Hello,

We build welding cells and sell them from a catalogue to small fabrication shops. We now want our own floor-standing six-axis arc welding robot arm, 400 a year. On the arms we buy in, the torch hose catches on fixtures, and that is our most common service call.

The arm carries 16 kg at the tool flange, centred up to 120 mm in front of it and 60 mm off its axis, plus a 12 kg wire feeder on the elbow (two M6 screws, 26 mm apart). Reach is 1,631 mm from the first axis to the wrist centre. It must work all round itself with no dead sector, bend the wrist 115° each way, and take the torch 400° round a pipe in one pass. The three main axes need 175°/s. It should return to a point within ±0.1 mm.

It has to fit what we already have:
- floor plate: three M20 anchors, evenly spaced on a 490 mm circle, and two 16 mm pins on the same circle, 112° either side of one anchor
- torch mount: ISO 9409-1-80-6-M8
- torch hose: 50 mm outside
- cabinet: six 400 V drives and 24 V, with one 46-pin size 24 B power plug and one 12-pin M23 data plug

Keep the arm under 275 kg, and the base under 750 mm from front to back with plugs fitted. Shops run two shifts among spatter and dust, so we need IP54, and moving leads should last five years. A fitter must be able to change a motor on site and recover the zero position without a measuring system.

We are a machine shop with an assembly hall. Tooling for the whole arm is capped at €80,000, and two fitters build each one. Works cost should stay under €15,000 without the cabinet.

Regards,
Head of Product, welding cells

## Design

**What the loads ask of each axis**

Axis 2 is worst with the arm stretched out level. The payload acts at 680 + 691 + 197 + 120 = 1,688 mm: 157 N × 1.69 m = 265 N m. The feeder adds 118 × 0.85 = 100 N m. The arm's own parts, estimated at 36, 33, 21 and 8 kg, add about 710 N m.

| Axis | Needed to hold, N m | Drive, rated / peak, N m |
|---|---|---|
| 1 | none, inertia only | 1,200 / 3,000 |
| 2 | about 1,070 | 1,200 / 3,000 |
| 3 | about 350 | 460 / 1,100 |
| 4 | about 58 | 72 / 180 |
| 5 | about 58 | 82 / 160 |
| 6 | 157 × 0.06 = 9 | 40 / 80 |

Axis 1 turns an estimated 180 kg m². At 3,000 N m it reaches 175°/s in about 0.2 s.

**Keeping the hose off the fixtures**

1. **The hose runs inside forearm, wrist and flange.** A bracketed hose outside is cheaper, but it is the fault we are asked to cure. The liner in axis 4 has a 56 mm bore and the flange 58 mm, for a 50 mm hose.

2. **The forearm lies 170 mm above axis 3.** The hose enters straight from behind. It must clear the elbow housing's hub, 106 mm in radius, so 106 + 25 = 131 mm is the least offset. Links of 260, 680 and 670 mm then give 260 + 680 + √(670² + 170²) = 1,631 mm.

3. **Axis 4 uses a large-bore strain wave reducer.** The hollow cycloidal unit of axis 3 has a 49 mm bore, too small for the hose. The 77 mm bore here takes a sleeve, the hose and a 12 mm bundle of leads. The motor stands 72 mm off the axis and drives through 106 and 38 teeth.

4. **Motors 5 and 6 lie across the fork's root, above and below the hose.** Motors behind the elbow would need two concentric tube shafts in a bore that is already full. Here belts run down the fork's sides. The price is two sets of leads that must cross axis 4.

5. **Axis 6 drives from the side.** A belt, a mitre pair, a 10:1 planetary gearbox in the wrist's leg and a 4:1 spur stage give 50:1 and endless turning. The hollow reducer of axis 4 would fit the hose, but it is 184 mm across and the wrist head is 154 mm.

**Base, column and lower arm**

6. **Axes 1 and 2 each have the same type of motor and 121:1 cycloidal reducer.** Lifting 1,070 N m slowly takes 1,070 / (121 × 0.83) = 10.7 N m at the motor, which is rated at 12. A balancing spring would ease this, but it adds cost and mass that the estimated torque does not demand.

7. **One cheek carries the lower arm.** The reducer's own bearings take the tilting load, which is still to be checked against their rating. A second cheek would need another bearing and a line-bored seat. Twelve class 12.9 M10 screws join arm and carrier: at 40 kN each and friction of 0.15 they hold 12 × 40,000 × 0.15 × 0.0575 = 4,140 N m, against 3,000 at peak torque.

8. **The large structural pieces are aluminium A356, sand cast.** Iron is 2.7 times as dense. Swapping only 18 kg of castings to iron would use up the 30 kg between our 245 kg estimate and the limit, and the base alone weighs more than that. The lower arm's 15 mm walls see about 3,000,000 × 85 / (2.2×10⁷) = 12 MPa in bending at its cable window. Tripled at the window's corners, that is 36 of the 60 MPa or so that A356-T6 bears in fatigue.

9. **The harness loops round a pedestal inside the drum.** Passing it through a hollow waist reducer would need an off-axis motor and a gear stage. At the elbow it does pass through the axis, with 482 mm free between clamp and tie, 330 of them along the axis to twist in.

10. **The power plug's cable leaves downward.** Base and plug measure 283 + 398 = 681 mm. A straight hood would leave only 69 mm for the cable's bend.

**Turning past a full circle**

11. **A swinging lever stops axis 1.** A fixed stop cannot allow 370°. A dog under the column tips the lever 14° onto a buffer, on either side. Peak torque gives 3,000 / (0.233 × cos 14°) = 13.3 kN square to the leaning lever, about 40 mm beyond the buffer's middle. The 28 × 25 mm section sees 532,000 / 3,267 = 163 MPa, and S355, which yields at 345 in this thickness, bears it.

**Position and zero**

12. **Resolvers sit on the motors, with no encoders on the outputs.** This saves six encoders and their cables. Each joint has a threaded cartridge and a matching hole in the next link. A hand probe's sprung pin finds the hole, and a board in the connector box stores the zero. Axis 2 is zeroed leaning back 30°, where the cable gland clears the probe.

13. **The last mesh of axis 6 is adjustable.** Two jack screws slide the planetary gearbox until play is under 0.02 mm. That is about 0.02 mm at a torch tip 60 mm off the axis; the gearbox's own 3 arcmin add 60 × 0.00087 / 4 = 0.013 mm.

**How the pieces are made**

- **Base, connector box and its housings, column, lower arm, elbow housing, fork, fork covers, wrist body:** sand cast with 3 mm of stock on most machined faces. Die-casting tools for this set would break the tooling cap. Both axis 5 seats in the fork are bored in one pass. Some edges close under walls are scraped by hand.
- **Shoulder plate, roll housing, roll drum, bend hub, bearing cap:** turned 6061. Gear cover and flange cap are milled from plate.
- **Made gears:** 16MnCr5, hobbed and case-hardened. Seal sleeves are C45, hardened and ground.
- **Tool flange, trunnion, cross shafts, waist dog:** turned 42CrMo4. Guide ring and wrist sleeve are turned acetal. Notch pin, pivot bush and gauge cartridges are turned too, and the roll stop is milled from S355.
- **Gaskets:** die-cut EPDM foam. Bare plates would let dust and splashes into the drum at the hatch and the column cover, so there too 3 mm of foam is squeezed to 2 mm, by spacers on milled pads.
- **Box lid, column cover, arm caps, gland plate, hatch, motor plates, gauge block, trailing stop:** laser-cut.
- **Hose liner and spiral cover:** sintered PA12, which needs no tooling for their curved lead paths.
- **Bought:** motors with brakes, reducers, planetary gearbox, mitre gears, belts, pulleys, bearings, seals, buffers, connectors.

**Order of assembly**

1. Fit buffers and trailing stop to the base. Bolt the waist reducer under the column, set both on the pedestal, and lower motor 1 in.
2. Fit the shoulder reducer, its plate and motor 2, then bolt on the lower arm through its pocket.
3. Build the elbow with axes 3 and 4 and bolt it to the arm.
4. Fit the board, pull in and clamp the harness, and shut the hatch.
5. Bolt on the fork, coil the leads in the roll drum under their cover, and fit motors 5 and 6.
6. Build the wrist, set its mesh, mount it in the fork, and tension the belts.
7. Close the fork, fit and seal the connector box, and zero the axes.

For service, the hatch reaches the waist loop. The leads of motors 5 and 6 must be drawn back before the fork comes off.

**Check against the brief**

The stronger stops, the joint locks, the seals of the drum's rim and harness slot and the valve in its drain are not yet in the model that follows, and all of them hold up its release.

| Target | Verdict |
|---|---|
| 16 kg payload and 12 kg feeder | Holding torque not yet shown: axis 2 has 12% in hand on estimated masses, but without the torch hose, which must be weighed and added; motor heating to be tested |
| Feeder mount | Met: two M6 threads, 26 mm apart |
| Reach 1,631 mm | Met |
| No dead sector | 370° with the present stops; still to be checked that the stronger ones leave 360° |
| Wrist bend 115° | Met: 130° each way |
| Torch 400° | Flange met, it turns endlessly; the hose's twist to be tested |
| 175°/s | To be tested: it needs about 3,600 rpm, above the speed at which the motors give their rated power. Lifting 1,070 N m that fast takes 1,070 × 3.05 / 0.83 = 3,930 W from a 3 kW motor, so its torque curve must be checked first, and a larger motor chosen if it falls short |
| ±0.1 mm | To be tested |
| Floor plate, plugs | Floor plate met: three 22 mm holes 120° apart and two 16 mm pin holes 112° either side of one, all on 490 mm. Plug sizes and pin counts met, 46 and 12; can your cabinet take our pin layout, data link and motor currents of up to 8.5 A? |
| ISO flange | Circle, threads, pin and 100 mm pilot met; the hose bore replaces the centring recess, so **missed** there. A 50 mm recess would pinch the hose: can your torch mounts centre on the pilot alone? |
| 50 mm hose, kept inside | Bores met; its movement at full bend to be tested |
| 275 kg | 245 kg estimated; to be weighed |
| 750 mm | Met: 681 mm |
| IP54 | Gears, motors, belts and box are sealed, to be tested; the drum is open and drained, so **missed** there. Its hatch and column cover have gaskets, but its rim and harness slot must be sealed and its drain given a valve; the rim seal's drag is to be tested |
| Leads five years | To be tested |
| Motor change and zero on site | Provided for by screwed-on motors and the probe; to be tested. Motors 2 to 5 take their brakes with them and the arm could fall, so bolt-on locks for these joints have to be worked out |
| €80,000 tooling, €15,000 works cost | Not costed, so quotes must be had before release; sand casting, one type of drive for axes 1 and 2, no spring and no output encoders serve them |
| Two fitters, 400 a year | To be tested on the first build, whose hours will show how many pairs of fitters 400 a year take |

Weak spots, all still open:
- The buffers are meant for peak drive torque, which is to be tested, not for a full-speed crash. Axis 1 then holds ½ × 180 × 3.49² = 1,100 J, and axis 2 an estimated 700 J. After a crash the buffers are changed and the castings inspected. An arm that breaks through could strike someone, so the stops of axes 1 to 3 must hold it at full speed and load. Longer-stroke dampers, and lever, dogs and castings to match, have to be worked out and tested; they may cost some of the 10° beyond a full circle.
- The leads in the roll drum bend to a radius of about 27 mm, which is tight for a 12 mm bundle. Their five years hang on it: the cable maker's least radius has to be obtained, and the lead path widened if it is larger.
- The axis 4 motor's M5 screws have only 8 mm of thread in the casting. It strips at about 0.75 × π × 5 × 8 × 140 = 13,200 N, against some 7,000 N of preload; its wear over repeated motor changes is to be tested, and steel thread inserts fitted if it is too great.

design.py (build123d, millimetres) builds the pieces and their assembly, and ends with product, the parts list, where each made piece names the folder of its shop programs. Its other words: bodies: what moves as one, the first standing still; joins: how the copies of a body hold; joints: a tree, each at 0 in the pose drawn; stops: copies that meet at the end of a range; couples: gears, screws, belts and cables; followers: pushed along until they touch; order: each copy with the way it comes from, and how far; show: about six seconds of the product at work; stands: false if it is held, hung or bolted down; mounted: what a wall, door or bench holds; pushed: stays until it is moved on; carries: the load of its use; yearly: how many are made in a year; spec: the ratings, loads, sizes and flows of such a product; drives: what moves each axis; tools: tool points with their payload; harnesses: wires and cables with their ends, holds and runs, cut to length. Part 1 of 5:

FILE: design.py
"""Six-axis arc welding robot with a hollow wrist: 16 kg payload, 1,631 mm reach."""

import functools
import math
from typing import NamedTuple

from build123d import *


# ---------------------------------------------------------------- standards

PITCH = {3: 0.5, 4: 0.7, 5: 0.8, 6: 1, 8: 1.25, 10: 1.5, 12: 1.75, 16: 1.5, 23: 1, 32: 1.5}
CLEARANCE = {3: 3.4, 4: 4.5, 5: 5.5, 6: 6.6, 8: 9, 10: 11}  # ISO 273, medium
CAP_HEAD = {3: 5.5, 4: 7, 5: 8.5, 6: 10, 8: 13, 10: 16, 12: 18}  # ISO 4762
HEX_KEY = {3: 2.5, 4: 3, 5: 4, 6: 5, 8: 6, 10: 8, 12: 10}
SUNK_HEAD = 2.24  # ISO 10642, in diameters
WASHERS = {5: (5.3, 15, 2), 6: (6.4, 12, 1.6), 8: (8.4, 16, 1.6), 10: (10.5, 20, 2)}  # bore, outside, thickness: DIN 7349 for M5, ISO 7089
DRILL_POINT = 140
LEAD_IN, EDGE_BREAK = 0.5, 0.3  # cut edges that a hand meets are broken on the mill, or tumbled
PLAY, MILLED_PLAY = 0.04, 0.12  # comes off every spigot and shaft that is pushed in
DIAMOND_TIGHT, DIAMOND_PLAY = 0.02, 0.02  # a diamond pin's shank is p6, its head f7
DIAMOND_LAND, DIAMOND_WAIST = 0.2, 0.6  # the head's lands and its width, in diameters
TIGHT = 0.01  # bearing seats: k5 on shafts, N7 in housings, which also take retaining compound
CORD, CORD_GAP, CORD_ROOM = 2, 1.5, 2.8  # O-rings: squeezed by a quarter, in a groove that they fill to three quarters
SHIM = 0.5  # chosen at assembly, in steps of 0.025
STOCK = 3  # on the machined faces of castings
DRAFT = 1.5


class Cut(NamedTuple):
    """Machined features of one size. Their mouths lie on the plane, whose z points out of the metal."""

    kind: str
    plane: Plane
    size: object
    depth: float
    points: tuple = ((0, 0),)
    fine: float = 0
    spare: float = 2  # pitches that the drill goes past a thread

    @property
    def pitch(self):
        return self.fine or PITCH[self.size]


class Bolts(NamedTuple):
    """The screws of one joint. The plane lies on the clamped face, under washers or heads; grip runs from there to the thread."""

    plane: Plane
    points: list
    d: int
    length: int
    grip: float
    norm: str = "ISO4762"
    washer: bool = False

    @property
    def lift(self):
        return WASHERS[self.d][2] if self.washer else 0

    def tapped(self, through=0, spare=2):
        depth = through or self.length - self.lift - self.grip + spare * PITCH[self.d]
        return Cut("tap through" if through else "tap", self.plane.offset(-self.grip), self.d, depth, self.points, spare=spare)

    def clear(self, start=0, depth=None):
        kind = "countersink" if self.norm == "ISO10642" and not start else "drill"
        return Cut(kind, self.plane.offset(-start), CLEARANCE[self.d], depth or self.grip - start, self.points)

    def sunk(self, depth, d=None):
        seat = WASHERS[self.d][1] if self.washer else CAP_HEAD[self.d]
        return Cut("counterbore", self.plane.offset(depth), d or seat + 1, depth, self.points)


class Dowels(NamedTuple):
    """Pins across the plane of a joint, pressed into the piece below it. A diamond pin only clocks: it is free toward the plane's origin."""

    plane: Plane
    points: list
    d: int
    length: int
    proud: float
    diamond: bool = False

    def below(self):
        return Cut("ream", self.plane, self.d, self.length - self.proud, self.points)

    def above(self):
        return Cut("ream", flipped(self.plane), self.d, self.proud + 1, [(x, -y) for x, y in self.points])


class Key(NamedTuple):
    """A DIN 6885 A key on its shaft: sunk is the depth of the shaft's keyway."""

    shaft: float
    width: float
    height: float
    length: float
    sunk: float

    @property
    def top(self):
        return self.shaft / 2 - self.sunk + self.height


class Motor(NamedTuple):
    """A servomotor: its face lies on z = 0 and its shaft points down."""

    name: str
    side: float
    corner: float
    length: float
    flange: float
    spigot: float
    circle: float
    screw: int
    shaft: float
    key: Key
    socket: float
    kg: float


class Reducer(NamedTuple):
    """A reducer: its output face lies on z = 0 and its case stands above it."""

    name: str
    ratio: int
    output: float
    bearing: float
    body: float
    flange: float
    flange_z: tuple
    back: float
    length: float
    kg: float


class Gear(NamedTuple):
    module: float
    teeth: int
    z: tuple
    backlash: float = 0.08  # comes off each tooth

    @property
    def pitch_r(self):
        return self.module * self.teeth / 2

    @property
    def tip_r(self):
        return self.pitch_r + self.module


class Buffer(NamedTuple):
    """A round polyurethane buffer on a stud."""

    d: float
    high: float
    thread: int
    stud: float


def polar(radius, angle):
    return radius * math.cos(math.radians(angle)), radius * math.sin(math.radians(angle))


def bolt_circle(diameter, count, start=0):
    return [polar(diameter / 2, start + 360 * k / count) for k in range(count)]


def corners(width, height):
    return [(a * width / 2, b * height / 2) for a, b in ((1, 1), (-1, 1), (-1, -1), (1, -1))]


def facing(way, x=0, y=0, z=0):
    """A plane through a point that looks one way; seen from the front or from +x, its y is up."""
    normal = {"+x": (1, 0, 0), "-x": (-1, 0, 0), "+y": (0, 1, 0), "-y": (0, -1, 0), "+z": (0, 0, 1), "-z": (0, 0, -1)}
    return Plane((x, y, z), (0, 1, 0) if "x" in way else (1, 0, 0), normal[way])


def shifted(plane, x=0, y=0, z=0, turn=0, tip=0):
    return Plane(plane.location * Pos(x, y, z) * Rot(0, 0, turn) * Rot(0, tip, 0))


def flipped(plane, z=0):
    return Plane(plane.offset(z).origin, plane.x_dir, -plane.z_dir)


def from_behind(cut):
    """The same through holes, made from their other end."""
    return cut._replace(plane=flipped(cut.plane, -cut.depth), points=[(x, -y) for x, y in cut.points])


def inside(place, plane):
    """A plane of the product, in the coordinates of the piece that stands at place."""
    return Plane(place.location.inverse() * plane.location)


def within(place, *cuts):
    return [cut._replace(plane=inside(place, cut.plane)) for cut in cuts]


# ---------------------------------------------------------------- links

SHOULDER_OUT, SHOULDER_HIGH = 260, 675
LOWER_ARM, ELBOW_OFFSET, FOREARM, HAND = 680, 170, 670, 197
ARM_AT = facing("+z", SHOULDER_OUT, 0, SHOULDER_HIGH)
ELBOW_AT = ARM_AT.offset(LOWER_ARM)
WRIST_AT = shifted(ELBOW_AT, FOREARM, 0, ELBOW_OFFSET)


def on(link, way, x=0, y=0, z=0):
    return Plane(link.location * facing(way, x, y, z).location)


# ---------------------------------------------------------------- drives

LARGE_MOTOR = Motor(
    "AC servomotor 400 V 3 kW 12 N m with 24 V brake, resolver and PT1000",
    side=157, corner=41.5, length=228, flange=14, spigot=110, circle=184, screw=8,
    shaft=50, key=Key(24, 8, 7, 32, 4), socket=26, kg=16,
)
ELBOW_MOTOR = Motor(
    "AC servomotor 400 V 1.4 kW 4.5 N m with shaft seal, 24 V brake, resolver and PT1000",
    side=100, corner=22, length=185, flange=10, spigot=80, circle=110, screw=6,
    shaft=40, key=Key(19, 6, 6, 20, 3.5), socket=21, kg=7,
)
SMALL_MOTOR = Motor(
    "AC servomotor 400 V 0.5 kW 1.3 N m with 24 V brake, resolver and PT1000",
    side=75, corner=16, length=160, flange=10, spigot=50, circle=85, screw=5,
    shaft=30, key=Key(14, 5, 5, 16, 3), socket=21, kg=2.9,
)
ROLL_MOTOR = SMALL_MOTOR._replace(name="AC servomotor 400 V 0.45 kW 1.2 N m with shaft seal, 24 V brake, resolver and PT1000", length=134, kg=2.5)
MAIN_REDUCER = Reducer(
    "cycloidal reducer, two-stage unit 125, 121 to 1, 1225 N m", 121,
    output=140, bearing=166, body=186, flange=221, flange_z=(42, 64), back=186, length=80, kg=14.5,
)
ELBOW_REDUCER = Reducer(
    "cycloidal reducer, hollow unit 25, 41 to 1, 490 N m, bore 49", 41,
    output=124, bearing=144, body=160, flange=188, flange_z=(54, 70), back=156, length=80, kg=11,
)
ROLL_REDUCER = Reducer(
    "strain wave reducer, large-bore unit 40, 30 to 1, 100 N m, bore 77", 30,
    output=120, bearing=140, body=150, flange=184, flange_z=(18, 33), back=150, length=63, kg=6.5,
)
BEND_REDUCER = Reducer(
    "strain wave reducer, high-torque shaft-input unit 25, 80 to 1, 82 N m", 80,
    output=76, bearing=85, body=90, flange=115, flange_z=(12, 21), back=90, length=48.5, kg=2,
)
CASE_SETBACK = 4  # a reducer's output stands this far out of its case, and is the next link's pilot
PILOT = 3

# Each reducer's output face; on axes 3 and 4, x points to the motor, which stands off the axis.
ROLL_MOTOR_ANGLE = 35
WAIST = facing("+z", z=310)
SHOULDER = on(ARM_AT, "+y", y=-84)
ELBOW = shifted(on(ELBOW_AT, "+y", y=-112), turn=180)
ROLL = shifted(on(ELBOW_AT, "-x", 200, 0, ELBOW_OFFSET), turn=ROLL_MOTOR_ANGLE)
BEND = on(WRIST_AT, "-y", y=91.5)
FLANGE = shifted(WRIST_AT, z=-HAND, turn=-90)
NEAR, FAR = on(WRIST_AT, "-y"), on(WRIST_AT, "+y")  # the fork's sides: half a turn about axis 4 makes one the other

ELBOW_WHEEL, ELBOW_PINION = Gear(1.5, 78, (0, 16)), Gear(1.5, 26, (0, 14))
ROLL_WHEEL, ROLL_PINION = Gear(1, 106, (0, 10)), Gear(1, 38, (0, 12))
FLANGE_WHEEL, FLANGE_PINION = Gear(1, 108, (4, 16), 0.045), Gear(1, 27, (0, 13), 0.045)  # lapped as a pair
MESH_CLOSED, MESH_TRAVEL = 0.1, 0.15
PLANETARY_RATIO = 10
ELBOW_CENTRES = ELBOW_WHEEL.pitch_r + ELBOW_PINION.pitch_r
ROLL_CENTRES = ROLL_WHEEL.pitch_r + ROLL_PINION.pitch_r
LEG_CENTRES = FLANGE_WHEEL.pitch_r + FLANGE_PINION.pitch_r - MESH_CLOSED
MITRE_MODULE, MITRE_TEETH, MITRE_FACE, MITRE_BACK, MITRE_HUB = 1.5, 20, 6, 24, 22
BELT_PITCH, BELT_TEETH, BELT_WIDTH, MOTOR_TEETH, DRIVEN_TEETH = 5, 158, 9, 24, 30  # HTD 5M
PULLEY_HUB, PULLEY_RIM, PULLEY_LENGTH = 8, 1.5, 22
SMALL_KEY, PINION_KEY, FLANGE_KEY = Key(10, 3, 3, 10, 1.8), Key(14, 5, 5, 18, 3), Key(70, 5, 5, 16, 3)

MAIN_MOTOR_Z, SEAL_Z, O_RING_Z = 106, 90, 70.5
WRIST_MOTOR_XZ = (-320, 69)
FORK_INSIDE, FORK_FLOOR, FORK_BOSS, TIP_SEAT, MOTOR_PAD_Y, TENSION_SEAT = 101, 109, 95, 104, 100, 107
MOTOR_PLATE_T = 8
PULLEY_Y = 105.5
LARGE_MOTORS = [shifted(WAIST, z=MAIN_MOTOR_Z, turn=90), shifted(SHOULDER, z=MAIN_MOTOR_Z, turn=180)]
GEAR_COVER_T = 20
GEAR_COVER_AT = on(ELBOW_AT, "+y")
ELBOW_MOTOR_AT = shifted(GEAR_COVER_AT, -ELBOW_CENTRES, 0, GEAR_COVER_T, turn=90)
MOTOR_PLATES = [flipped(shifted(side, *WRIST_MOTOR_XZ, MOTOR_PAD_Y)) for side in (FAR, NEAR)]
ROLL_MOTOR_AT = shifted(ROLL, ROLL_CENTRES, 0, 94)
SMALL_MOTORS = [plate.offset(MOTOR_PLATE_T) for plate in MOTOR_PLATES]
SOCKET_BACK, SOCKET_HIGH, SOCKET_REACH = 32, 20, 22

ELBOW_WHEEL_AT = ELBOW.offset(89)
ROLL_WHEEL_AT = shifted(ROLL, z=64, turn=180 / ROLL_WHEEL.teeth)
WHEEL_PILOT = 2
ELBOW_PINION_AT = ELBOW_MOTOR_AT.offset(-ELBOW_MOTOR.shaft)
ROLL_PINION_AT = ROLL_MOTOR_AT.offset(-ROLL_MOTOR.shaft)
MOTOR_PULLEYS = [shifted(side, *WRIST_MOTOR_XZ, PULLEY_Y) for side in (FAR, NEAR)]
DRIVEN_PULLEYS = [shifted(flipped(side, PULLEY_Y + PULLEY_HUB + PULLEY_LENGTH), turn=90) for side in (FAR, NEAR)]
BELT_SLOPE = math.degrees(math.atan2(WRIST_MOTOR_XZ[1], WRIST_MOTOR_XZ[0]))
BELTS = [shifted(side, z=PULLEY_Y + (PULLEY_HUB + PULLEY_LENGTH) / 2, turn=BELT_SLOPE) for side in (FAR, NEAR)]
LEG = shifted(FLANGE, LEG_CENTRES)
MITRES = [shifted(NEAR, z=LEG_CENTRES, turn=-90), shifted(flipped(LEG, HAND), turn=180 / MITRE_TEETH)]
PLANETARY_AT, PLANETARY_D, PLANETARY_EARS = LEG.offset(64), 40, [(0, 25), (0, -25)]
FLANGE_PINION_AT, FLANGE_WHEEL_AT = LEG.offset(34.5), FLANGE.offset(31)
FLANGE_BEARINGS = [FLANGE.offset(21), FLANGE.offset(57)]
TRUNNION_AT = NEAR.offset(94)
CROSS_BEARINGS = [TRUNNION_AT.offset(-2), NEAR.offset(TIP_SEAT), FAR.offset(TIP_SEAT)]
PULLEY_SHIMS, MITRE_SHIMS = 3.5, SHIM + MESH_CLOSED
CROSS_SHAFTS = [shifted(side, z=78.5, turn=-90) for side in (NEAR, FAR)]
JACK_D, JACK_LONG = 6, 6
JACK_SCREWS = [on(LEG, "+x", (PLANETARY_D - PLAY) / 2 + JACK_LONG, 0, z) for z in (72, 126)]

# ---------------------------------------------------------------- base

FOOT_Z, FOOT_ANGLES, ANCHOR_R, ANCHOR_SEAT = (6, 48), (-30, 90, 210), 245, 22
ANCHOR_SPOT, ANCHOR_SKIM = 42, 2  # takes an M20 washer and its socket
PIN_ANGLES = (22, 158)
FOOT_LOBE = [(266, -22), (281, -10), (283, 0), (281, 10), (266, 22), (227, 54), (227, 66)]  # radius, angle
FOOT_EARS = [(-170, -150), (-175, -218), (-137, -222), (137, -222), (175, -218), (170, -150)]
FOOT_SLOPE = [(221, 48), (290, 21), (290, 60), (221, 60)]
DRUM_R, DRUM_TOP = (219, 213), 392  # with draft
PEDESTAL_TOP = WAIST.origin.Z + PILOT + STOCK
DRUM_ROOM = [(100, 30, 16), (205, 30, 18), (201, 400), (0, 400), (0, PEDESTAL_TOP), (87, PEDESTAL_TOP)]
PEDESTAL_ROOM = [(0, 0), (86, 0), (73, 281, 3), (0, 281)]
DRUM_WINDOW = [(-112, 70, 15), (50, 70, 15), (50, 168, 15), (-112, 168, 15)]
CHAMBER, CHAMBER_TOP, CHAMBER_WALL = (230, 290), 172, 10  # from and to angle: its walls shut the window off from the open drum
HATCH_AT, HATCH, HATCH_OPENING, HATCH_T = shifted(Plane.XY, *polar(219, 143), 220, turn=143, tip=90), (230, 120, 10), (202, 92, 14), 4
BOX_PAD, BOX_PAD_Y = [(-122, 178, 8), (122, 178, 8), (122, 275, 8), (-122, 275, 8)], -224
STOP_PIVOT = facing("+y", 0, 219, 160)
STOP_T, STOP_W, STOP_LONG, STOP_SWING, STOP_EYE, STOP_BORE = 25, 28, 232, 14, 36, 18
STOP_FLANKS = [on(shifted(STOP_PIVOT, turn=k * STOP_SWING), way, k * STOP_W / 2, -185, STOP_T / 2) for k, way in ((1, "-x"), (-1, "+x"))]
STOP_PAD, STOP_CHEEK = (250, 80, 6, (0, -168)), 28
BOX_HALF, BOX_Z, BOX_FRONT, BOX_BACK, BOX_WALL, BOX_GAP = 135, (32, 310), -288, -174, 6, 1.5
LID, LID_Z, LID_T, LID_OPENING = (232, 166), 195, 4, (184, 146)
LID_GASKET_T, LID_GAP = 3, 2  # spacers set the squeeze, also under the hatch and the column cover
HATCH_SEAT = HATCH_AT.offset(LID_GAP)
HOUSING_X, HOUSING_Y, HOUSING_Z = 226, (-290, -133), (118, 278)
HOUSING_WINDOW = [(-258, 135, 10), (-190, 135, 10), (-190, 243, 10), (-258, 243, 10)]
LID_AT = facing("-y", 0, BOX_FRONT - LID_GAP, LID_Z)
POWER_SOCKET_AT = facing("-y", -178, HOUSING_Y[0], 203)
POWER_INSERT, POWER_INSERT_ROOM = (34, 108, 5), 0.5
LOCKING_CLIP = [(57, 14), (66, 14), (66, 50), (56, 50), (56, 46), (60, 46), (60, 18), (57, 18)]
DATA_SOCKET_AT = facing("-y", 190, HOUSING_Y[0], 241)
PROBE_SOCKET_AT = facing("-y", 160, HOUSING_Y[0], 241)
BOX_TOP_PADS = [(-47, -274, 3), (0, -255, 6), (45, -274, 3)]  # x, y, height
GAUGE_R, GAUGE_ANGLE, GAUGE_BOSS = 249, 163, 21
NOTCH_PIN_AT = facing("+z", *polar(GAUGE_R, GAUGE_ANGLE + 90), BOX_Z[1])
BOARD, BOARD_T, BOARD_HOLES, STANDOFF = (160, 74), 1.6, [(x, y) for x in (-75, 0, 75) for y in (-24, 32)], 8
BOARD_AT = facing("-y", 0, BOX_PAD_Y - STANDOFF, 226)
RESOLVER_SOCKETS = (-60, -38, -16, 16, 38, 60)
RESOLVER_CORES = [
    ("EXC_P", "white"), ("EXC_N", "brown"), ("SIN{}_P", "green"), ("SIN{}_N", "yellow"),
    ("COS{}_P", "grey"), ("COS{}_N", "pink"), ("TEMP{}", "blue"), ("GND", "red"), ("SCREEN", "black"),
]

# ---------------------------------------------------------------- column

DISC_R, DISC_Z = 267, (395, 410)
COLLAR_R, COLLAR_BORE, CROWN_R, CHEEK_Y = 147, 226, 133, (-68, 17)
COLUMN_SIDE = [(-150, 405), (199, 405), (393, 600), (393, 675), (166, 769), (72, 644), (36, 600), (-15, 556), (-150, 493)]
CHEEK_PLAN = [(60, -100), (87, -109), (134, -81, 160), (214, -70), (259, -68), (400, -68), (400, 17), (60, 17)]
COLLAR_FACET = [(66, -135), (87, -109), (134, -81), (160, -81), (160, -135)]
CHEEK_POCKET = [(152, 428, 8), (198, 428, 8), (312, 542, 8), (205, 548), (152, 592, 5)]
CHEEK_RIBS, CHEEK_RIB_Y = [((100, 499), (133, 562)), ((189, 452), (223, 507))], -106
COLLAR_DRAIN, COLLAR_DRAIN_Y = (16, 14, 5, (0, 421)), (104, 150)  # lets splashed water out of the well of motor 1
COLLAR_RIB = [(66, -133), (84, -131), (88, -105), (66, -105)]
DISC_PADS = [  # outline, top
    ([(76, -255), (131, -231), (131, -70), (76, -100)], 425),
    ([(-148, -221), (-94, -249), (-94, -190), (-80, -120), (-148, -140)], 425),
    ([(-181, -96), (-155, -128), (-110, -85), (-135, -52)], 455),
    ([(-222, -148), (-208, -165), (-150, -107), (-165, -91)], 428),
    ([(-190, -156), (-156, -190), (-82, -116), (-116, -82)], 420),
    ([(-261, -13), (-140, -13), (-125, 66), (-254, 66), (-262, 30)], 428),
    ([(-218, 26), (-138, 26), (-125, 63), (-181, 63)], 485),
]
DISC_THREADS = [(x, side * y) for x, y in ((100, 222), (100, 184), (-120, 206)) for side in (-1, 1)]  # for a fork-lift pocket on each side
LIFTING_PADS = [(44, 68, 14, (100, 203)), (40, 40, 14, (-120, 206))]
DOG_AT, DOG_SEAT, DOG_PAD_TOP = facing("-z", -233, 0, DISC_Z[0] + 2), (30, 21), DISC_PADS[5][1]
CHEEK_RING = (224, -73)  # diameter, face
COLUMN_COVER = [(-56, -257, 3), (-21, -257, 3), (-21, -150, 3), (-71, -150, 3), (-71, -200, 3), (-56, -200, 3)]
COLUMN_COVER_AT, COLUMN_COVER_T = facing("+z", z=420), 3
COLUMN_COVER_SEAT, COLUMN_WINDOW = COLUMN_COVER_AT.offset(LID_GAP), (26, 30, 6, (-50, -180))
HARNESS_SLOT = (172, 112, 146, 44)  # radius, from and to angle, width
GROMMET_WALL, GROMMET_LIP = 1.5, 2.5
CROWN_BLOCK = ((-24, 40), (-128, -43), (121, 155))
CROWN_FINGER = (95, 130, 74, 96)  # radii and angles: the buffers meet it squarely, a degree beyond the range

# ---------------------------------------------------------------- lower arm

ARM_INSIDE, ARM_OUTSIDE, ARM_WALL = -134, -280, 15
ARM_ROWS = [  # height, half width, y where the flank starts to lean, half width at ARM_OUTSIDE
    (0, 91, -200, 86), (79, 89, -160, 69), (359, 83, -138, 58), (552, 80, -138, 53), (602, 80, -150, 62), (680, 79.5, -205, 76),
]
ARM_FACE = [(-158, -95), (-244, 79), (-266, 141), (-272, 173), (-274, 359), (-272, 434), (-268, 496), (-258, 552), (-245, 602), (-167, 765)]
ARM_ROOM = [(-149, 98, 6), (-256, 156, 6), (-259, 359), (-253, 496), (-241, 562, 6), (-165, 596, 6), (-149, 596, 6)]
SHOULDER_HUB_R, ELBOW_HUB_R = 92, 80.5
SHOULDER_POCKET, ELBOW_POCKET = (71, -141, 66), (63, -156, 42)  # radius, floor, how far the mouth is drawn out
CAP_T, SHOULDER_CAP_D, ELBOW_CAP_D = 2.5, 2 * SHOULDER_POCKET[0] - 3, 2 * ELBOW_POCKET[0] - 3
CABLE_DUCT = [(-120, 680), (-158, 680), (-158, 623), (-151, 621), (-151, 610), (-175, 587), (-175, 500), (-149, 500), (-120, 600, 40)]
DUCT_RAMP = [(-113, 640), (-140, 640), (-140, 500), (-133, 500), (-113, 590)]
ARM_HEAD, ARM_HEAD_Y = [(-72, 570, 8), (72, 570, 8), (72, 670), (-72, 670)], -111.5
ARM_PADS, ARM_PAD = [(189, -276), (519, -270)], (59, 33)  # height and face of each
SHOULDER_LUGS = [  # angles, y
    (-48, -3, -148, -132), (183, 228, -148, -132),
    (-55, -48, -151, -130), (-3, 8, -151, -130), (172, 183, -151, -130), (228, 235, -151, -130),
]
SHOULDER_DOG = 26  # the thickness behind each buffer
ELBOW_DOG, ELBOW_DOG_Y = (109, 142, 260, 294.5), -81  # radii, and the angles of the buffers' seats 1.5 degrees beyond the range
ELBOW_LUG, ELBOW_LUG_R = (-8, 57, -120, -97), 98
GLAND_PLATE, GLAND_PLATE_T, ARM_WINDOW = (104, 140), 6, (68, 104)
GLAND_PLATE_AT = on(ARM_AT, "+y", 0, ARM_INSIDE + 1, 270)
GLAND_AT, GLAND, GLAND_HIGH, GLAND_OPENING = shifted(GLAND_PLATE_AT, -10, 18, GLAND_PLATE_T), (58, 74, 6), 19, (46, 46, 4)  # the motor plugs pass it

# ---------------------------------------------------------------- elbow

ELBOW_HUB = [(0, -95), (99, -95, 2), (100, -58), (106, -38), (106, STOCK), (0, STOCK)]
ELBOW_FACE, ELBOW_RING_R, ROLL_R = 139, 102.5, 100
ELBOW_ROWS = [  # inner and outer point of each section, half width, fullness
    ((132, 69), (132, 271), 101, 2), ((120, 66), (88, 268), 96, 2.1), ((108, 57), (27, 240), 84, 2.3),
    ((99, 44), (-35, 169), 68, 2.6), ((95, 27), (-86, 103), 59, 3), ((94, 2), (-101, 16), 54, 3.4),
]
ELBOW_WALL = 11
ELBOW_OPEN = [(-130, -1), (25, -1), (103, 72), (103, 130), (-130, 130)]  # the far side, where the motors stand
ELBOW_WEB, ELBOW_WEB_Y = [(62, 70), (95, 116, 4), (121, 120, 4), (121, 2), (90, 2)], (-94, -40)
ELBOW_BLOCKS = [((106, 122), (-108, -84), (0, 118)), ((108, 141), (-110, -76), (0, 21)), ((118, 144), (-88, -64), (8, 65))]
ELBOW_NOTCH = (-66, -48, -93, -78)  # angles, y
ELBOW_BOSS, ELBOW_RIB = (110, 102), ((92, 94), (112, 60))
FEEDER_PAD = ((90, 134), (-15, 15), (255, 273))
GEAR_COVER_R = 105
GEAR_COVER_TAIL = [(-60, -49), (-203, -49, 21), (-165, 8, 150), (-127, 50, 12), (-60, 62)]
TAIL_SLOT, TAIL_SLOT_XZ = (53, 19, 3), (-150, 28)

# ---------------------------------------------------------------- fork and wrist

FORK_ROOT, ROOT_R, TIP_R = (-390, -371), 107, 69
FORK_SIDE = [(-132, 82, 300), (-238, 104, 400), (-391, 107, 24), (-377, -19, 55), (-211, -22, 420)]
FORK_WALL = 7
BRIDGE_ROWS = [(-225, 99), (-186, 92)]  # x, radius
GUIDE_X, GUIDE_R, GUIDE_SEAT = -176, 85, 134
TIP_LUG = [(55, -19), (104, -19, 18), (104, 19, 18), (55, 19)]
COVER_Y, COVER_HIGH, COVER_WALL, COVER_EDGE_R = 124, 28, 4, 14
COVER_GASKET_T, COVER_GAP = 2, 1.4
COVER_NOSE, COVER_NOSE_R = (128, -25), 128
FORK_GUSSET, FORK_GUSSET_Z = [(-190, 68), (-174, 68), (-158, 90, 30), (-100, 102), (-190, 102)], (60, 76)
FORK_BUTTON = (-160, 0)
COVER_POSTS = [(-352, 50), (-210, 50), (-67, 10)]
COVER_PANEL, COVER_PANEL_DEEP = [(-320, 1, 3), (-139, 1, 3), (-139, 38, 7), (-320, 38, 3)], 1.2
FORK_COVERS = [side.offset(COVER_Y) for side in (FAR, NEAR)]
MOTOR_PLATE = [(-39, -37, 4), (38, -37, 4), (52, -30, 4), (52, 37, 4), (-39, 37, 4)]
WRIST_SIDE = 94
WRIST_DRUM = [(0, 37), (64, 37), (67, 41), (67, 62), (65.5, 63), (65.5, 70), (67, 71), (67, 80), (65, 82), (65, 97), (0, 97)]
HEAD_R, HEAD_FLATS, HEAD_TOP, HEAD_SEAM, CAP_HIGH, CAP_EDGE_R = 77, 68, -118, -170, 21, 8
CAP_SCREW_R, CAP_SCREW_ANGLES = 67, (30, 70, 110, 150, 215, 325)
HEAD = [(0, HEAD_SEAM - STOCK), (HEAD_R, HEAD_SEAM - STOCK), (HEAD_R, -146, 30), (56, HEAD_TOP, 20), (0, HEAD_TOP)]
FAR_LEG = [(-50, 38, 3), (50, 38, 3), (50, 60, 6), (-50, 60, 6)]
NEAR_LEG = [(-28, -38, 3), (-28, -93, 12), (28, -93, 12), (28, -38, 3)]
LEG_FOOT = [(-37, -50), (-37, -78, 12), (-20, -94, 12), (20, -94, 12), (37, -78, 12), (37, -50)]
LEG_HEAD, LEG_HEAD_Z = [(-36, -37, 24), (-36, -97, 3), (36, -97, 3), (36, -37, 3)], (-36, 38)
FLANGE_CAP_AT = WRIST_AT.offset(HEAD_SEAM)
KEY_PLUGS = [shifted(flipped(LEG, HAND + HEAD_SEAM - CAP_HIGH), *point) for point in PLANETARY_EARS]  # a key reaches the gearbox's screws here
HOSE_BORE = 58
# In axis 4 a liner parts the torch hose from the leads of motors 5 and 6, which lie still in its groove
LINER_AT, LINER_D, LINER_BORE, LINER_WALL, LINER_GROOVE, LINER_Z = shifted(ROLL, turn=70), 72, 56, 1.5, 13.5, (-106, -46, 91.5)
LINER_OFFSET = (LINER_D - LINER_BORE) / 2 - LINER_WALL
GROOVE_R, WRIST_TRUNK_D = LINER_D / 2 - LINER_OFFSET, 12
# At its front the groove curves round the hose, through the liner's thickest side, and runs out along the spiral
CURVE_Z, CURVE_R, CURVE_D, CURVE_MOUTH, CURVE_RUN_OUT, THICKEST_SIDE = 10, 46, 13, 9, 135, 25
HOSE_XY = polar(-LINER_OFFSET, THICKEST_SIDE)
HOSE_AT = Plane(HOSE_XY, Vector(GROOVE_R, 0) - HOSE_XY)
LINER_CLIP_W, SNAP_MOUTH = 7, 8
LINER_CLIPS = (CURVE_Z + LINER_CLIP_W / 2, LINER_Z[2] - LINER_CLIP_W / 2)
SPIRAL_COVER_AT, SPIRAL_COVER_T, ROOT_BORE, SPIRAL_EXIT = on(WRIST_AT, "+x", FORK_ROOT[1]), 4, 120, 53  # shuts their spiral into the roll drum
BELL_D, BELL_R, BELL_Z, BELL_BOSS, BELL_SLIT = 14, 30, (-16, 7), 44, 215  # they leave it by a bell mouth, slit away from their pull

# ---------------------------------------------------------------- sections of the turned pieces: radius, z, chamfer

C, T = LEAD_IN, TIGHT / 2
SHOULDER_PLATE_AT = SHOULDER.offset(MAIN_REDUCER.flange_z[1])
SHOULDER_PLATE = [(93, 0, 1), (116, 0, 1), (116, 42, 1), (55, 42, C), (55, 38), (31, 38, 1), (31, 26), (25, 26), (25, 22), (93, 22)]
ROLL_HOUSING = [(93, 3, C), (ROLL_R, 3, 1), (ROLL_R, 61, 1), (75, 61, C), (75, 33, C), (93, 33)]
ROLL_LUG_R, ROLL_LUG_Z = (76.5, 91.5), (2, 17)
ROLL_DRUM = [
    (82, -80, C), (ROLL_R, -80, C), (ROLL_R, ROLL_LUG_Z[0], 1), (60, ROLL_LUG_Z[0], C), (60, 0),
    (43, 0), (43, -CORD_GAP), (39, -CORD_GAP), (39, -4), (45, -4), (45, -12, C), (82, -12),
]
COLLAR_T, ROLL_COLLAR_R, ELBOW_COLLAR_R = 4, 48.5, 33
ROLL_TRACK, ELBOW_TRACK, ROLL_SLEEVE_END = 75, 44.9, 89  # the seals' tracks are hardened and ground
ROLL_SLEEVE = [
    (LINER_D / 2, -15, 0.3), (ROLL_TRACK / 2, -15, 0.8), (ROLL_TRACK / 2, 80), (ROLL_COLLAR_R, 80), (ROLL_COLLAR_R, 80 + COLLAR_T, C),
    (37.45, 80 + COLLAR_T), (37.45, ROLL_SLEEVE_END, C), (LINER_D / 2, ROLL_SLEEVE_END, C),
]
ROLL_COLLAR_AT, ELBOW_COLLAR_AT = flipped(ROLL, 80), GEAR_COVER_AT.offset(GEAR_COVER_T)
ELBOW_SLEEVE = [(20, -117, 1), (ELBOW_TRACK / 2, -117, C), (ELBOW_TRACK / 2, 16), (ELBOW_COLLAR_R, 16), (ELBOW_COLLAR_R, 20, C), (20, 20, 2)]
ELBOW_SEAL = (ELBOW_TRACK, 52, 4)  # on a shaft of 45 h11
WRIST_BORE = 71
WRIST_SLEEVE = [(HOSE_BORE / 2, -1.5, C), (WRIST_BORE / 2 - 0.05, -1.5, 0.3), (WRIST_BORE / 2 - 0.05, 0), (45, 0), (45, 3, C), (HOSE_BORE / 2, 3, 1)]
WRIST_SLEEVE_AT, WRIST_SLEEVE_FLATS = WRIST_AT.offset(HEAD_TOP), 73
GUIDE_RING = [(62, -10, 1), (GUIDE_SEAT / 2 - 0.05, -10, C), (GUIDE_SEAT / 2 - 0.05, 0), (82, 0), (82, 4, 1), (62, 4, 2)]
GUIDE_RING_AT = on(WRIST_AT, "+x", GUIDE_X)
ELBOW_WHEEL_BLANK = [(38, 0, C), (ELBOW_WHEEL.tip_r, 0), (ELBOW_WHEEL.tip_r, 16), (24.5, 16, C), (24.5, 2), (38, 2)]
ROLL_BORE, ROLL_HUB = 77, 96
ROLL_WHEEL_BLANK = [
    (ROLL_HUB / 2, 0, C), (ROLL_WHEEL.tip_r, 0), (ROLL_WHEEL.tip_r, 10), (ROLL_BORE / 2, 10, C), (ROLL_BORE / 2, 2), (ROLL_HUB / 2, 2),
]
ELBOW_PINION_BLANK = [(9.5, 0, C), (ELBOW_PINION.tip_r, 0), (ELBOW_PINION.tip_r, 14), (17, 14), (17, 28, C), (9.5, 28, C)]
ROLL_PINION_BLANK = [(7, 0, C), (ROLL_PINION.tip_r, 0), (ROLL_PINION.tip_r, 12), (14, 12), (14, 22, C), (7, 22, C)]
FLANGE_PINION_BLANK = [(7, 0, C), (FLANGE_PINION.tip_r, 0), (FLANGE_PINION.tip_r, 13), (12, 13), (12, 22, C), (7, 22, C)]
FLANGE_WHEEL_BLANK = [
    (35, 0, C), (38.5, 0), (38.5, 1), (42, 1), (42, 4), (FLANGE_WHEEL.tip_r, 4),
    (FLANGE_WHEEL.tip_r, 16), (42, 16), (42, 25), (38.5, 25), (38.5, 26), (35, 26, C),
]
TOOL_CIRCLE, TOOL_PILOT = 80, 100  # ISO 9409-1-80-6-M8; the hose's bore takes the place of its recess
TOOL_FLANGE = [
    (HOSE_BORE / 2, 0, 1), (TOOL_PILOT / 2, 0, C), (TOOL_PILOT / 2, 17, 1), (38, 17), (38, 21), (35 + T, 21), (35 + T, 77, C), (HOSE_BORE / 2, 77, 1),
]
CIRCLIP_GROOVE = (67, 67 + SHIM, 2.65)  # DIN 471 for a shaft of 70: diameter, z, width
TIP_BORE = 84
BEND_HUB = [
    (38, -15.5, C), (41.98, -15.5, C), (41.98, 0), (56, 0), (56, 7, C), (16, 7), (16, 9, C),
    (11 - T, 9, 0.3), (11 - T, 0), (10, 0), (10, -12.5), (38, -12.5),
]
SNAP_GROOVE = (22.6, 6, 1.1)  # keeps the input shaft of axis 5 in: diameter, z, width
BEARING_CAP = [(21.01, -3, C), (41.98, -3, C), (41.98, 0), (56, 0), (56, 7, C), (19, 7, C), (19, 5), (21.01, 5)]  # its bearing floats by 0.5
TRUNNION = [
    (13, -5, C), (17.98, -5, C), (17.98, 0), (34, 0), (34, 6, C), (16.5, 6), (16.5, 7.5), (15 + T, 7.5), (15 + T, 16, C),
    (11 - T, 16, 0.3), (11 - T, 10), (10, 10), (10, 4), (11 - T, 4), (11 - T, -2, 0.3), (13, -2),
]
CROSS_SHAFT = [
    (0, 0), (4.98, 0, C), (4.98, 13), (5 + T, 13.5), (5 + T, 19.5), (6, 19.5), (6, 25.5), (5 + T, 25.5), (5 + T, 31.5), (4.98, 32), (4.98, 57, C), (0, 57),
]
GAUGE_STUD = 11
GAUGE_CARTRIDGE = [(2, -GAUGE_STUD), (4, -GAUGE_STUD, 0.8), (4, -2.5), (3.1, -2.5), (3.1, 0), (9, 0, C), (9, 6, 1), (6.5, 6), (6.5, 13, 1), (2, 13)]
NOTCH_PIN = [(0, -14), (6, -14, 1), (6, -3.5), (4.7, -3.5), (4.7, 0), (15, 0, C), (15, 14), (14, 61, 1), (0, 61)]
PIVOT_BUSH = [(5.25, 0), (8.95, 0, 0.3), (8.95, STOP_T + 0.5), (14, STOP_T + 0.5), (14, STOP_T + 4, C), (5.25, STOP_T + 4)]
DOG_R, DOG_HIGH = 18, 23
WAIST_DOG = [  # its flank leans as the trailing stop does on a buffer
    (0, 1 - DOG_SEAT[1]), ((DOG_SEAT[0] - PLAY) / 2, 1 - DOG_SEAT[1], 1), ((DOG_SEAT[0] - PLAY) / 2, 0), (DOG_R, 0),
    (DOG_R, 0.5), (DOG_R - DOG_HIGH * math.tan(math.radians(STOP_SWING)), DOG_HIGH, C), (0, DOG_HIGH),
]
SET_SCREW_FROM_END = 4.5

# ---------------------------------------------------------------- clips, posts, buffers, gauges and plugs

LOOP_R, TRUNK_D, ARM_TRUNK_D, CLIP_T, CLIP_W, CLIP_SCREW, CLIP_NUT = 168, 26, 17, 3, 20, 24, 12
CHAMBER_SEAL_AT, CHAMBER_HOLE = on(shifted(Plane.XY, turn=CHAMBER[1]), "-y", LOOP_R, 0, 75), 56  # the motor plugs pass it
LOOP_CLAMP_AT = shifted(facing("-z", *polar(LOOP_R, 178), 386), turn=2)  # the harness runs along y
COLLAR_CLAMP_AT = facing("+y", 0, 151, 525)
RAMP_SLOPE = math.degrees(math.atan2(DUCT_RAMP[4][0] - DUCT_RAMP[3][0], DUCT_RAMP[4][1] - DUCT_RAMP[3][1]))
RAMP_AT = shifted(on(ARM_AT, "-y", 0, *DUCT_RAMP[3]), turn=90, tip=RAMP_SLOPE)
ARM_CLAMP_UP, ARM_CLAMP_WALL = 20, 16
ARM_CLAMP_AT = shifted(RAMP_AT, ARM_CLAMP_UP, 0, ARM_CLAMP_WALL, turn=-90)  # keeps the harness from rolling in its bend under axis 3
ELBOW_POST, FORK_POST, POST_STUD = (10, 190, 17), (6, 25, 10), 12  # thread, length, across flats
ELBOW_POST_AT = shifted(GEAR_COVER_AT, 44, 0, GEAR_COVER_T)  # its length gives the harness 330 along axis 3 to twist in
FORK_POST_R = 66
FORK_POST_AT = shifted(SPIRAL_COVER_AT, FORK_POST_R, 0, SPIRAL_COVER_T)
EARTH_PADS = {
    "Base": facing("-y", 0, -104, 145),
    "Column": facing("+z", 30, 185, DISC_Z[1]),
    "Arm": on(ARM_AT, "+y", 25, ARM_INSIDE, 365),
    "Elbow": on(ELBOW_AT, "-x", ELBOW_OPEN[2][0], 62, 200),
    "Fork": on(WRIST_AT, "+z", -360, 88, 15),
}
EARTH_SEATS, EARTH_WASHER_T, EARTH_LUG_T = list(EARTH_PADS.values()), 0.7, 1

# The buffers lie just beyond each range and bear their drive's peak torque. They are changed after a crash.
WAIST_BUFFER, SHOULDER_BUFFER, BUFFER_PLATE = (60, STOP_T, 36), (24, 44, 22), 3  # blocks on a steel plate
WAIST_BUFFERS = [flank.offset(-WAIST_BUFFER[2]) for flank in STOP_FLANKS]
SHOULDER_BUFFERS = [
    on(shifted(on(ARM_AT, "-y", y=-107), turn=angle), way, 106, side * SHOULDER_BUFFER[2]) for angle, way, side in ((8, "+y", -1), (222, "-y", 1))
]
ELBOW_BUFFER, BEND_BUFFER = Buffer(32, 14, 6, 12), Buffer(20, 8, 5, 8)
ELBOW_BUFFERS = [on(shifted(on(ELBOW_AT, "-y", y=-93), turn=angle), way, 125) for angle, way in ((0, "-y"), (48.5, "+y"))]
BEND_STOP, BEND_STOP_R = 131.5, 188
BEND_BUFFERS = [on(shifted(side, turn=BEND_STOP), "-y", BEND_STOP_R, HEAD_FLATS + BEND_BUFFER.high) for side in (NEAR, FAR)]
ROLL_STOP_AT, ROLL_STOP_R, ROLL_STOP_T = shifted(ROLL, z=3, turn=90), (75.4, 92.6), 15
ROLL_STOP_HALF, ROLL_LUG_HALF, ROLL_PAD = 5, 8.5, (14, 14, 6)  # degrees: the lug meets a pad at 166.5
ROLL_PADS = [on(shifted(ROLL_STOP_AT, turn=k * ROLL_STOP_HALF), way, sum(ROLL_STOP_R) / 2, 0, ROLL_STOP_T / 2) for k, way in ((1, "+y"), (-1, "-y"))]

GAUGE_BLOCK, GAUGE_BLOCK_T, GAUGE_SLOT_R, WRIST_GAUGE_Z = (56, 22, 2), 10, 96, -123
GAUGE_BLOCK_AT = shifted(ROLL, z=31, turn=-90, tip=90).offset(GAUGE_SLOT_R)
GAUGES = [
    facing("+z", *polar(GAUGE_R, GAUGE_ANGLE), DISC_Z[0] + GAUGE_BOSS),
    on(ARM_AT, "+z", 0, -112, CROWN_BLOCK[2][1]),
    on(ELBOW_AT, "+x", ELBOW_BLOCKS[1][0][1], -101, 10),
    shifted(GAUGE_BLOCK_AT, 19, 0, GAUGE_BLOCK_T),
    on(WRIST_AT, "-y", 86, FORK_INSIDE),
    on(WRIST_AT, "+y", 0, FAR_LEG[2][1] + 4, WRIST_GAUGE_Z),
]
SHOULDER_ZERO = -30  # axis 2 is zeroed leaning back, where the arm's gland stands clear of the probe
# The zeroing probe's sprung pin runs through each cartridge and drops into a hole in the next link.
NOTCHES = [
    NOTCH_PIN_AT.offset(NOTCH_PIN[-1][1]),
    shifted(GAUGES[1], z=-CROWN_BLOCK[2][1], tip=-SHOULDER_ZERO).offset(SHOULDER_HUB_R),
    GAUGES[2].offset(ELBOW_LUG_R - ELBOW_BLOCKS[1][0][1]),
    GAUGES[3].offset(ROLL_LUG_R[1] - GAUGE_SLOT_R - GAUGE_BLOCK_T),
    on(WRIST_AT, "+y", 0, FAR_LEG[2][1], -86),
    on(WRIST_AT, "+y", 0, FLANGE_KEY.shaft / 2 + T, WRIST_GAUGE_Z),
]
NOTCH_D, NOTCH_DEEP, PROBE_D, SOCKET_KEY = 4, 4, 4.5, 4

# ---------------------------------------------------------------- seals
# All gears run in grease. On axes 1 to 3 it is pumped in at a nipple on the output side, passes through the reducer,
# and leaves at the plugs on the motor side. Axes 4 to 6 are greased for life.
# The machined joint faces of the socket housings, gear cover, elbow reducer, roll housing, bend reducer (case and output), trunnion
# and flange cap take anaerobic flange sealant

GREASE_PLUGS = [shifted(frame, 0, y, MAIN_MOTOR_Z) for frame in (WAIST, SHOULDER) for y in (87, -87)]
GREASE_PLUGS += [shifted(GEAR_COVER_AT, 30, y, GEAR_COVER_T) for y in (-62, 78)]
PLUG_D, PLUG_PITCH = 10, 1  # DIN 908
NIPPLES = [shifted(WAIST, z=-14, turn=150, tip=90).offset(92), flipped(SHOULDER, -20), on(ELBOW_AT, "+z", 0, -146, ELBOW_HUB_R - 0.1)]
NIPPLE_STUD, ELBOW_INLET_R = 5.5, 36
O_RINGS = {  # bore, and the middle plane of each
    "Case O-ring": (182.4, [frame.offset(O_RING_Z) for frame in (WAIST, SHOULDER)]),
    "Carrier O-ring": (32, [frame.offset(-CORD_GAP / 2) for frame in (WAIST, SHOULDER)]),
    "Elbow carrier O-ring": (84, [ELBOW.offset(-CORD_GAP / 2)]),
    "Elbow sleeve O-ring": (44.5, [ELBOW_COLLAR_AT.offset(-COLLAR_T - CORD_ROOM / 2)]),
    "Elbow motor O-ring": (ELBOW_MOTOR.spigot - 2 * CORD, [ELBOW_MOTOR_AT.offset(-PILOT - CORD_GAP / 2)]),
    "Roll output O-ring": (82, [ROLL.offset(-CORD_GAP / 2)]),
    "Roll sleeve O-ring": (74.5, [ROLL_COLLAR_AT.offset(-COLLAR_T - CORD_ROOM / 2)]),
    "Roll motor O-ring": (ROLL_MOTOR.spigot - 2 * CORD, [ROLL_MOTOR_AT.offset(-PILOT - CORD_GAP / 2)]),
}

# ---------------------------------------------------------------- screws and pins

SUNK = "ISO10642"
MAIN_CASE_HOLES, MAIN_OUTPUT_HOLES = bolt_circle(204, 16, 11.25), bolt_circle(115, 12, 15)
ELBOW_OUTPUT_HOLES = [p for p in bolt_circle(104, 12, 15) if p[1] > -45]  # two are left out for the harness
SHOULDER_CAP_AT = on(ARM_AT, "-y", y=SHOULDER_POCKET[1] + STOCK)
ELBOW_CAP_AT = on(ELBOW_AT, "-y", y=ELBOW_POCKET[1] + STOCK)
HOUSING_HOLES = [(-272, 150), (-272, 220), (-205, 260)]
TENSION_HOLES = [(-31, 8), (44, -6), (44, 17)]
GEAR_COVER_PINS = bolt_circle(200, 2, 112)


def motor_bolts(motor, plane, length):
    return Bolts(plane.offset(motor.flange), bolt_circle(motor.circle, 4, 45), motor.screw, length, motor.flange)


def earth_bolts(pad):
    return Bolts(pad.offset(EARTH_WASHER_T + EARTH_LUG_T), [(0, 0)], 6, 12, EARTH_WASHER_T + EARTH_LUG_T)


# The reducers' case, carrier and output screws are class 12.9: in aluminium they have two diameters of thread, and on it hardened washers.
# The others, and those in the bend hub, are 8.8. Every screw, set screw and stud, but for the earth screws, takes medium threadlocker.
BOLTS = {
    "Waist carrier screw": Bolts(flipped(WAIST, -26), MAIN_OUTPUT_HOLES, 10, 45, 26, washer=True),
    "Waist case screw": Bolts(flipped(WAIST, MAIN_REDUCER.flange_z[0]), MAIN_CASE_HOLES, 10, 45, 22),
    "Waist pinion screw": Bolts(flipped(WAIST, 9), [(0, 0)], 6, 60, 47),
    "Waist motor screw": motor_bolts(LARGE_MOTOR, LARGE_MOTORS[0], 25),
    "Shoulder case screw": Bolts(SHOULDER.offset(93), MAIN_CASE_HOLES, 10, 75, 51, washer=True),
    "Shoulder carrier screw": Bolts(flipped(SHOULDER, -40), MAIN_OUTPUT_HOLES, 10, 60, 40, washer=True),
    "Shoulder pinion screw": Bolts(flipped(SHOULDER, 9), [(0, 0)], 6, 60, 47),
    "Shoulder motor screw": motor_bolts(LARGE_MOTOR, LARGE_MOTORS[1], 25),
    "Shoulder cap screw": Bolts(SHOULDER_CAP_AT.offset(CAP_T), bolt_circle(126, 2), 3, 10, CAP_T, SUNK),
    "Elbow cap screw": Bolts(ELBOW_CAP_AT.offset(CAP_T), bolt_circle(112, 2), 3, 10, CAP_T, SUNK),
    "Gland plate screw": Bolts(GLAND_PLATE_AT.offset(GLAND_PLATE_T), corners(86, 122), 5, 16, GLAND_PLATE_T),
    "Elbow carrier screw": Bolts(flipped(ELBOW, -28), [(x, -y) for x, y in ELBOW_OUTPUT_HOLES], 8, 45, 28, washer=True),

    "Elbow case screw": Bolts(ELBOW.offset(ELBOW_REDUCER.flange_z[1]), bolt_circle(175, 12, 15), 8, 35, 16),
    "Elbow wheel screw": Bolts(ELBOW_WHEEL_AT.offset(16), bolt_circle(63, 6), 4, 20, 14),
    "Gear cover screw": Bolts(GEAR_COVER_AT.offset(GEAR_COVER_T), [polar(100, a) for a in range(-135, 136, 45)], 5, 30, GEAR_COVER_T),
    "Elbow sleeve screw": Bolts(ELBOW_COLLAR_AT, bolt_circle(56, 3), 3, 10, COLLAR_T, SUNK),
    "Roll sleeve screw": Bolts(ROLL_COLLAR_AT, bolt_circle(88, 3, 60), 3, 10, COLLAR_T, SUNK),
    "Elbow motor screw": motor_bolts(ELBOW_MOTOR, ELBOW_MOTOR_AT, 20),
    "Roll case screw": Bolts(flipped(ROLL, 27), bolt_circle(168, 8, 22.5), 8, 50, 34),
    "Roll stop screw": Bolts(ROLL.offset(50), [(0, 84)], 8, 45, 32),
    "Gauge block screw": Bolts(GAUGE_BLOCK_AT.offset(GAUGE_BLOCK_T), [(-9, 0), (-21, 0)], 4, 20, GAUGE_BLOCK_T, SUNK),
    "Roll wheel screw": Bolts(ROLL_WHEEL_AT.offset(10), bolt_circle(86, 6), 4, 16, 8),
    "Roll motor screw": motor_bolts(ROLL_MOTOR, ROLL_MOTOR_AT, 18),
    "Roll output screw": Bolts(flipped(ROLL, -12), bolt_circle(104, 12, 15), 6, 25, 12, washer=True),
    "Fork screw": Bolts(ROLL.offset(-10), bolt_circle(182, 10), 6, 80, 70),
    "Guide ring screw": Bolts(GUIDE_RING_AT.offset(4), bolt_circle(150, 4, 45), 4, 10, 4, SUNK),
    "Spiral cover screw": Bolts(shifted(SPIRAL_COVER_AT, z=SPIRAL_COVER_T), [(-FORK_POST_R, 0)], 6, 16, SPIRAL_COVER_T, washer=True),
    "Bend case screw": Bolts(flipped(BEND, BEND_REDUCER.flange_z[0]), bolt_circle(102, 12), 4, 20, 9),
    "Bend output screw": Bolts(flipped(BEND, -14), bolt_circle(57, 12), 4, 20, 14),
    "Bend hub screw": Bolts(FAR.offset(TIP_SEAT + 7), bolt_circle(98, 8), 5, 16, 7, SUNK),
    "Bearing cap screw": Bolts(NEAR.offset(TIP_SEAT + 7), bolt_circle(98, 4), 5, 16, 7, SUNK),
    "Trunnion screw": Bolts(TRUNNION_AT.offset(6), bolt_circle(56, 4, 45), 4, 12, 6, SUNK),
    "Planetary screw": Bolts(flipped(PLANETARY_AT, -5), PLANETARY_EARS, 4, 12, 5),
    "Flange cap screw": Bolts(flipped(FLANGE_CAP_AT, -10), [polar(CAP_SCREW_R, -a) for a in CAP_SCREW_ANGLES], 5, 20, 10),
    "Wrist sleeve screw": Bolts(WRIST_SLEEVE_AT.offset(3), bolt_circle(79, 2), 4, 10, 3),
    "Bend motor screw": motor_bolts(SMALL_MOTOR, SMALL_MOTORS[0], 16),
    "Flange motor screw": motor_bolts(SMALL_MOTOR, SMALL_MOTORS[1], 16),
    "Far tension screw": Bolts(shifted(FAR, *WRIST_MOTOR_XZ, TENSION_SEAT), TENSION_HOLES, 5, 16, TENSION_SEAT - MOTOR_PAD_Y, washer=True),
    "Near tension screw": Bolts(shifted(NEAR, *WRIST_MOTOR_XZ, TENSION_SEAT), TENSION_HOLES, 5, 16, TENSION_SEAT - MOTOR_PAD_Y, washer=True),
    "Far cover screw": Bolts(FORK_COVERS[0].offset(20), COVER_POSTS, 5, 30, 20),
    "Near cover screw": Bolts(FORK_COVERS[1].offset(20), COVER_POSTS, 5, 30, 20),
    "Column cover screw": Bolts(COLUMN_COVER_SEAT.offset(COLUMN_COVER_T), [(-38, -247), (-30, -158)], 4, 12, COLUMN_COVER_T + LID_GAP, SUNK),
    "Box screw": Bolts(facing("-y", 0, BOX_PAD_Y - 50, 220), corners(214, 56), 6, 60, 50),
    "Lid screw": Bolts(LID_AT.offset(LID_T), corners(212, 148), 5, 16, LID_T + LID_GAP, SUNK),
    "Left housing screw": Bolts(facing("+x", BOX_WALL - BOX_HALF), HOUSING_HOLES, 6, 16, BOX_WALL),
    "Right housing screw": Bolts(facing("-x", BOX_HALF - BOX_WALL), [(y, -z) for y, z in HOUSING_HOLES], 6, 16, BOX_WALL),
    "Power socket screw": Bolts(POWER_SOCKET_AT.offset(4), corners(32, 130), 4, 10, 4),  # heavy-duty housing, size 24 B
    "Data socket screw": Bolts(DATA_SOCKET_AT.offset(3), corners(21, 21), 3, 8, 3),
    "Board screw": Bolts(BOARD_AT.offset(BOARD_T), BOARD_HOLES, 3, 6, BOARD_T),
    **{f"{link} earth screw": earth_bolts(pad) for link, pad in EARTH_PADS.items()},
    "Pivot screw": Bolts(STOP_PIVOT.offset(PIVOT_BUSH[-1][1]), [(0, 0)], 10, 50, PIVOT_BUSH[-1][1]),
    "Dog screw": Bolts(facing("+z", DOG_AT.origin.X, 0, DOG_PAD_TOP), [(0, 0)], 10, 30, 11, SUNK),
    "Right buffer screw": Bolts(flipped(WAIST_BUFFERS[0], -STOP_CHEEK), [(-18, 0), (18, 0)], 6, 35, STOP_CHEEK),
    "Left buffer screw": Bolts(flipped(WAIST_BUFFERS[1], -STOP_CHEEK), [(-18, 0), (18, 0)], 6, 35, STOP_CHEEK),
    "Front buffer screw": Bolts(SHOULDER_BUFFERS[0].offset(BUFFER_PLATE), [(0, -13), (0, 13)], 4, 12, BUFFER_PLATE),
    "Rear buffer screw": Bolts(SHOULDER_BUFFERS[1].offset(BUFFER_PLATE), [(0, -13), (0, 13)], 4, 12, BUFFER_PLATE),
    "Hatch screw": Bolts(HATCH_SEAT.offset(HATCH_T), corners(208, 102), 4, 12, HATCH_T + LID_GAP, SUNK),
    "Gland screw": Bolts(GLAND_AT.offset(GLAND_HIGH), [(0, -31), (0, 31)], 4, 25, GLAND_HIGH),
    "Loop clamp screw": Bolts(flipped(LOOP_CLAMP_AT, -31), [(0, 0)], 8, 40, 31),
    "Collar clamp screw": Bolts(COLLAR_CLAMP_AT.offset(CLIP_T), [(CLIP_SCREW, 0)], 6, 12, CLIP_T),
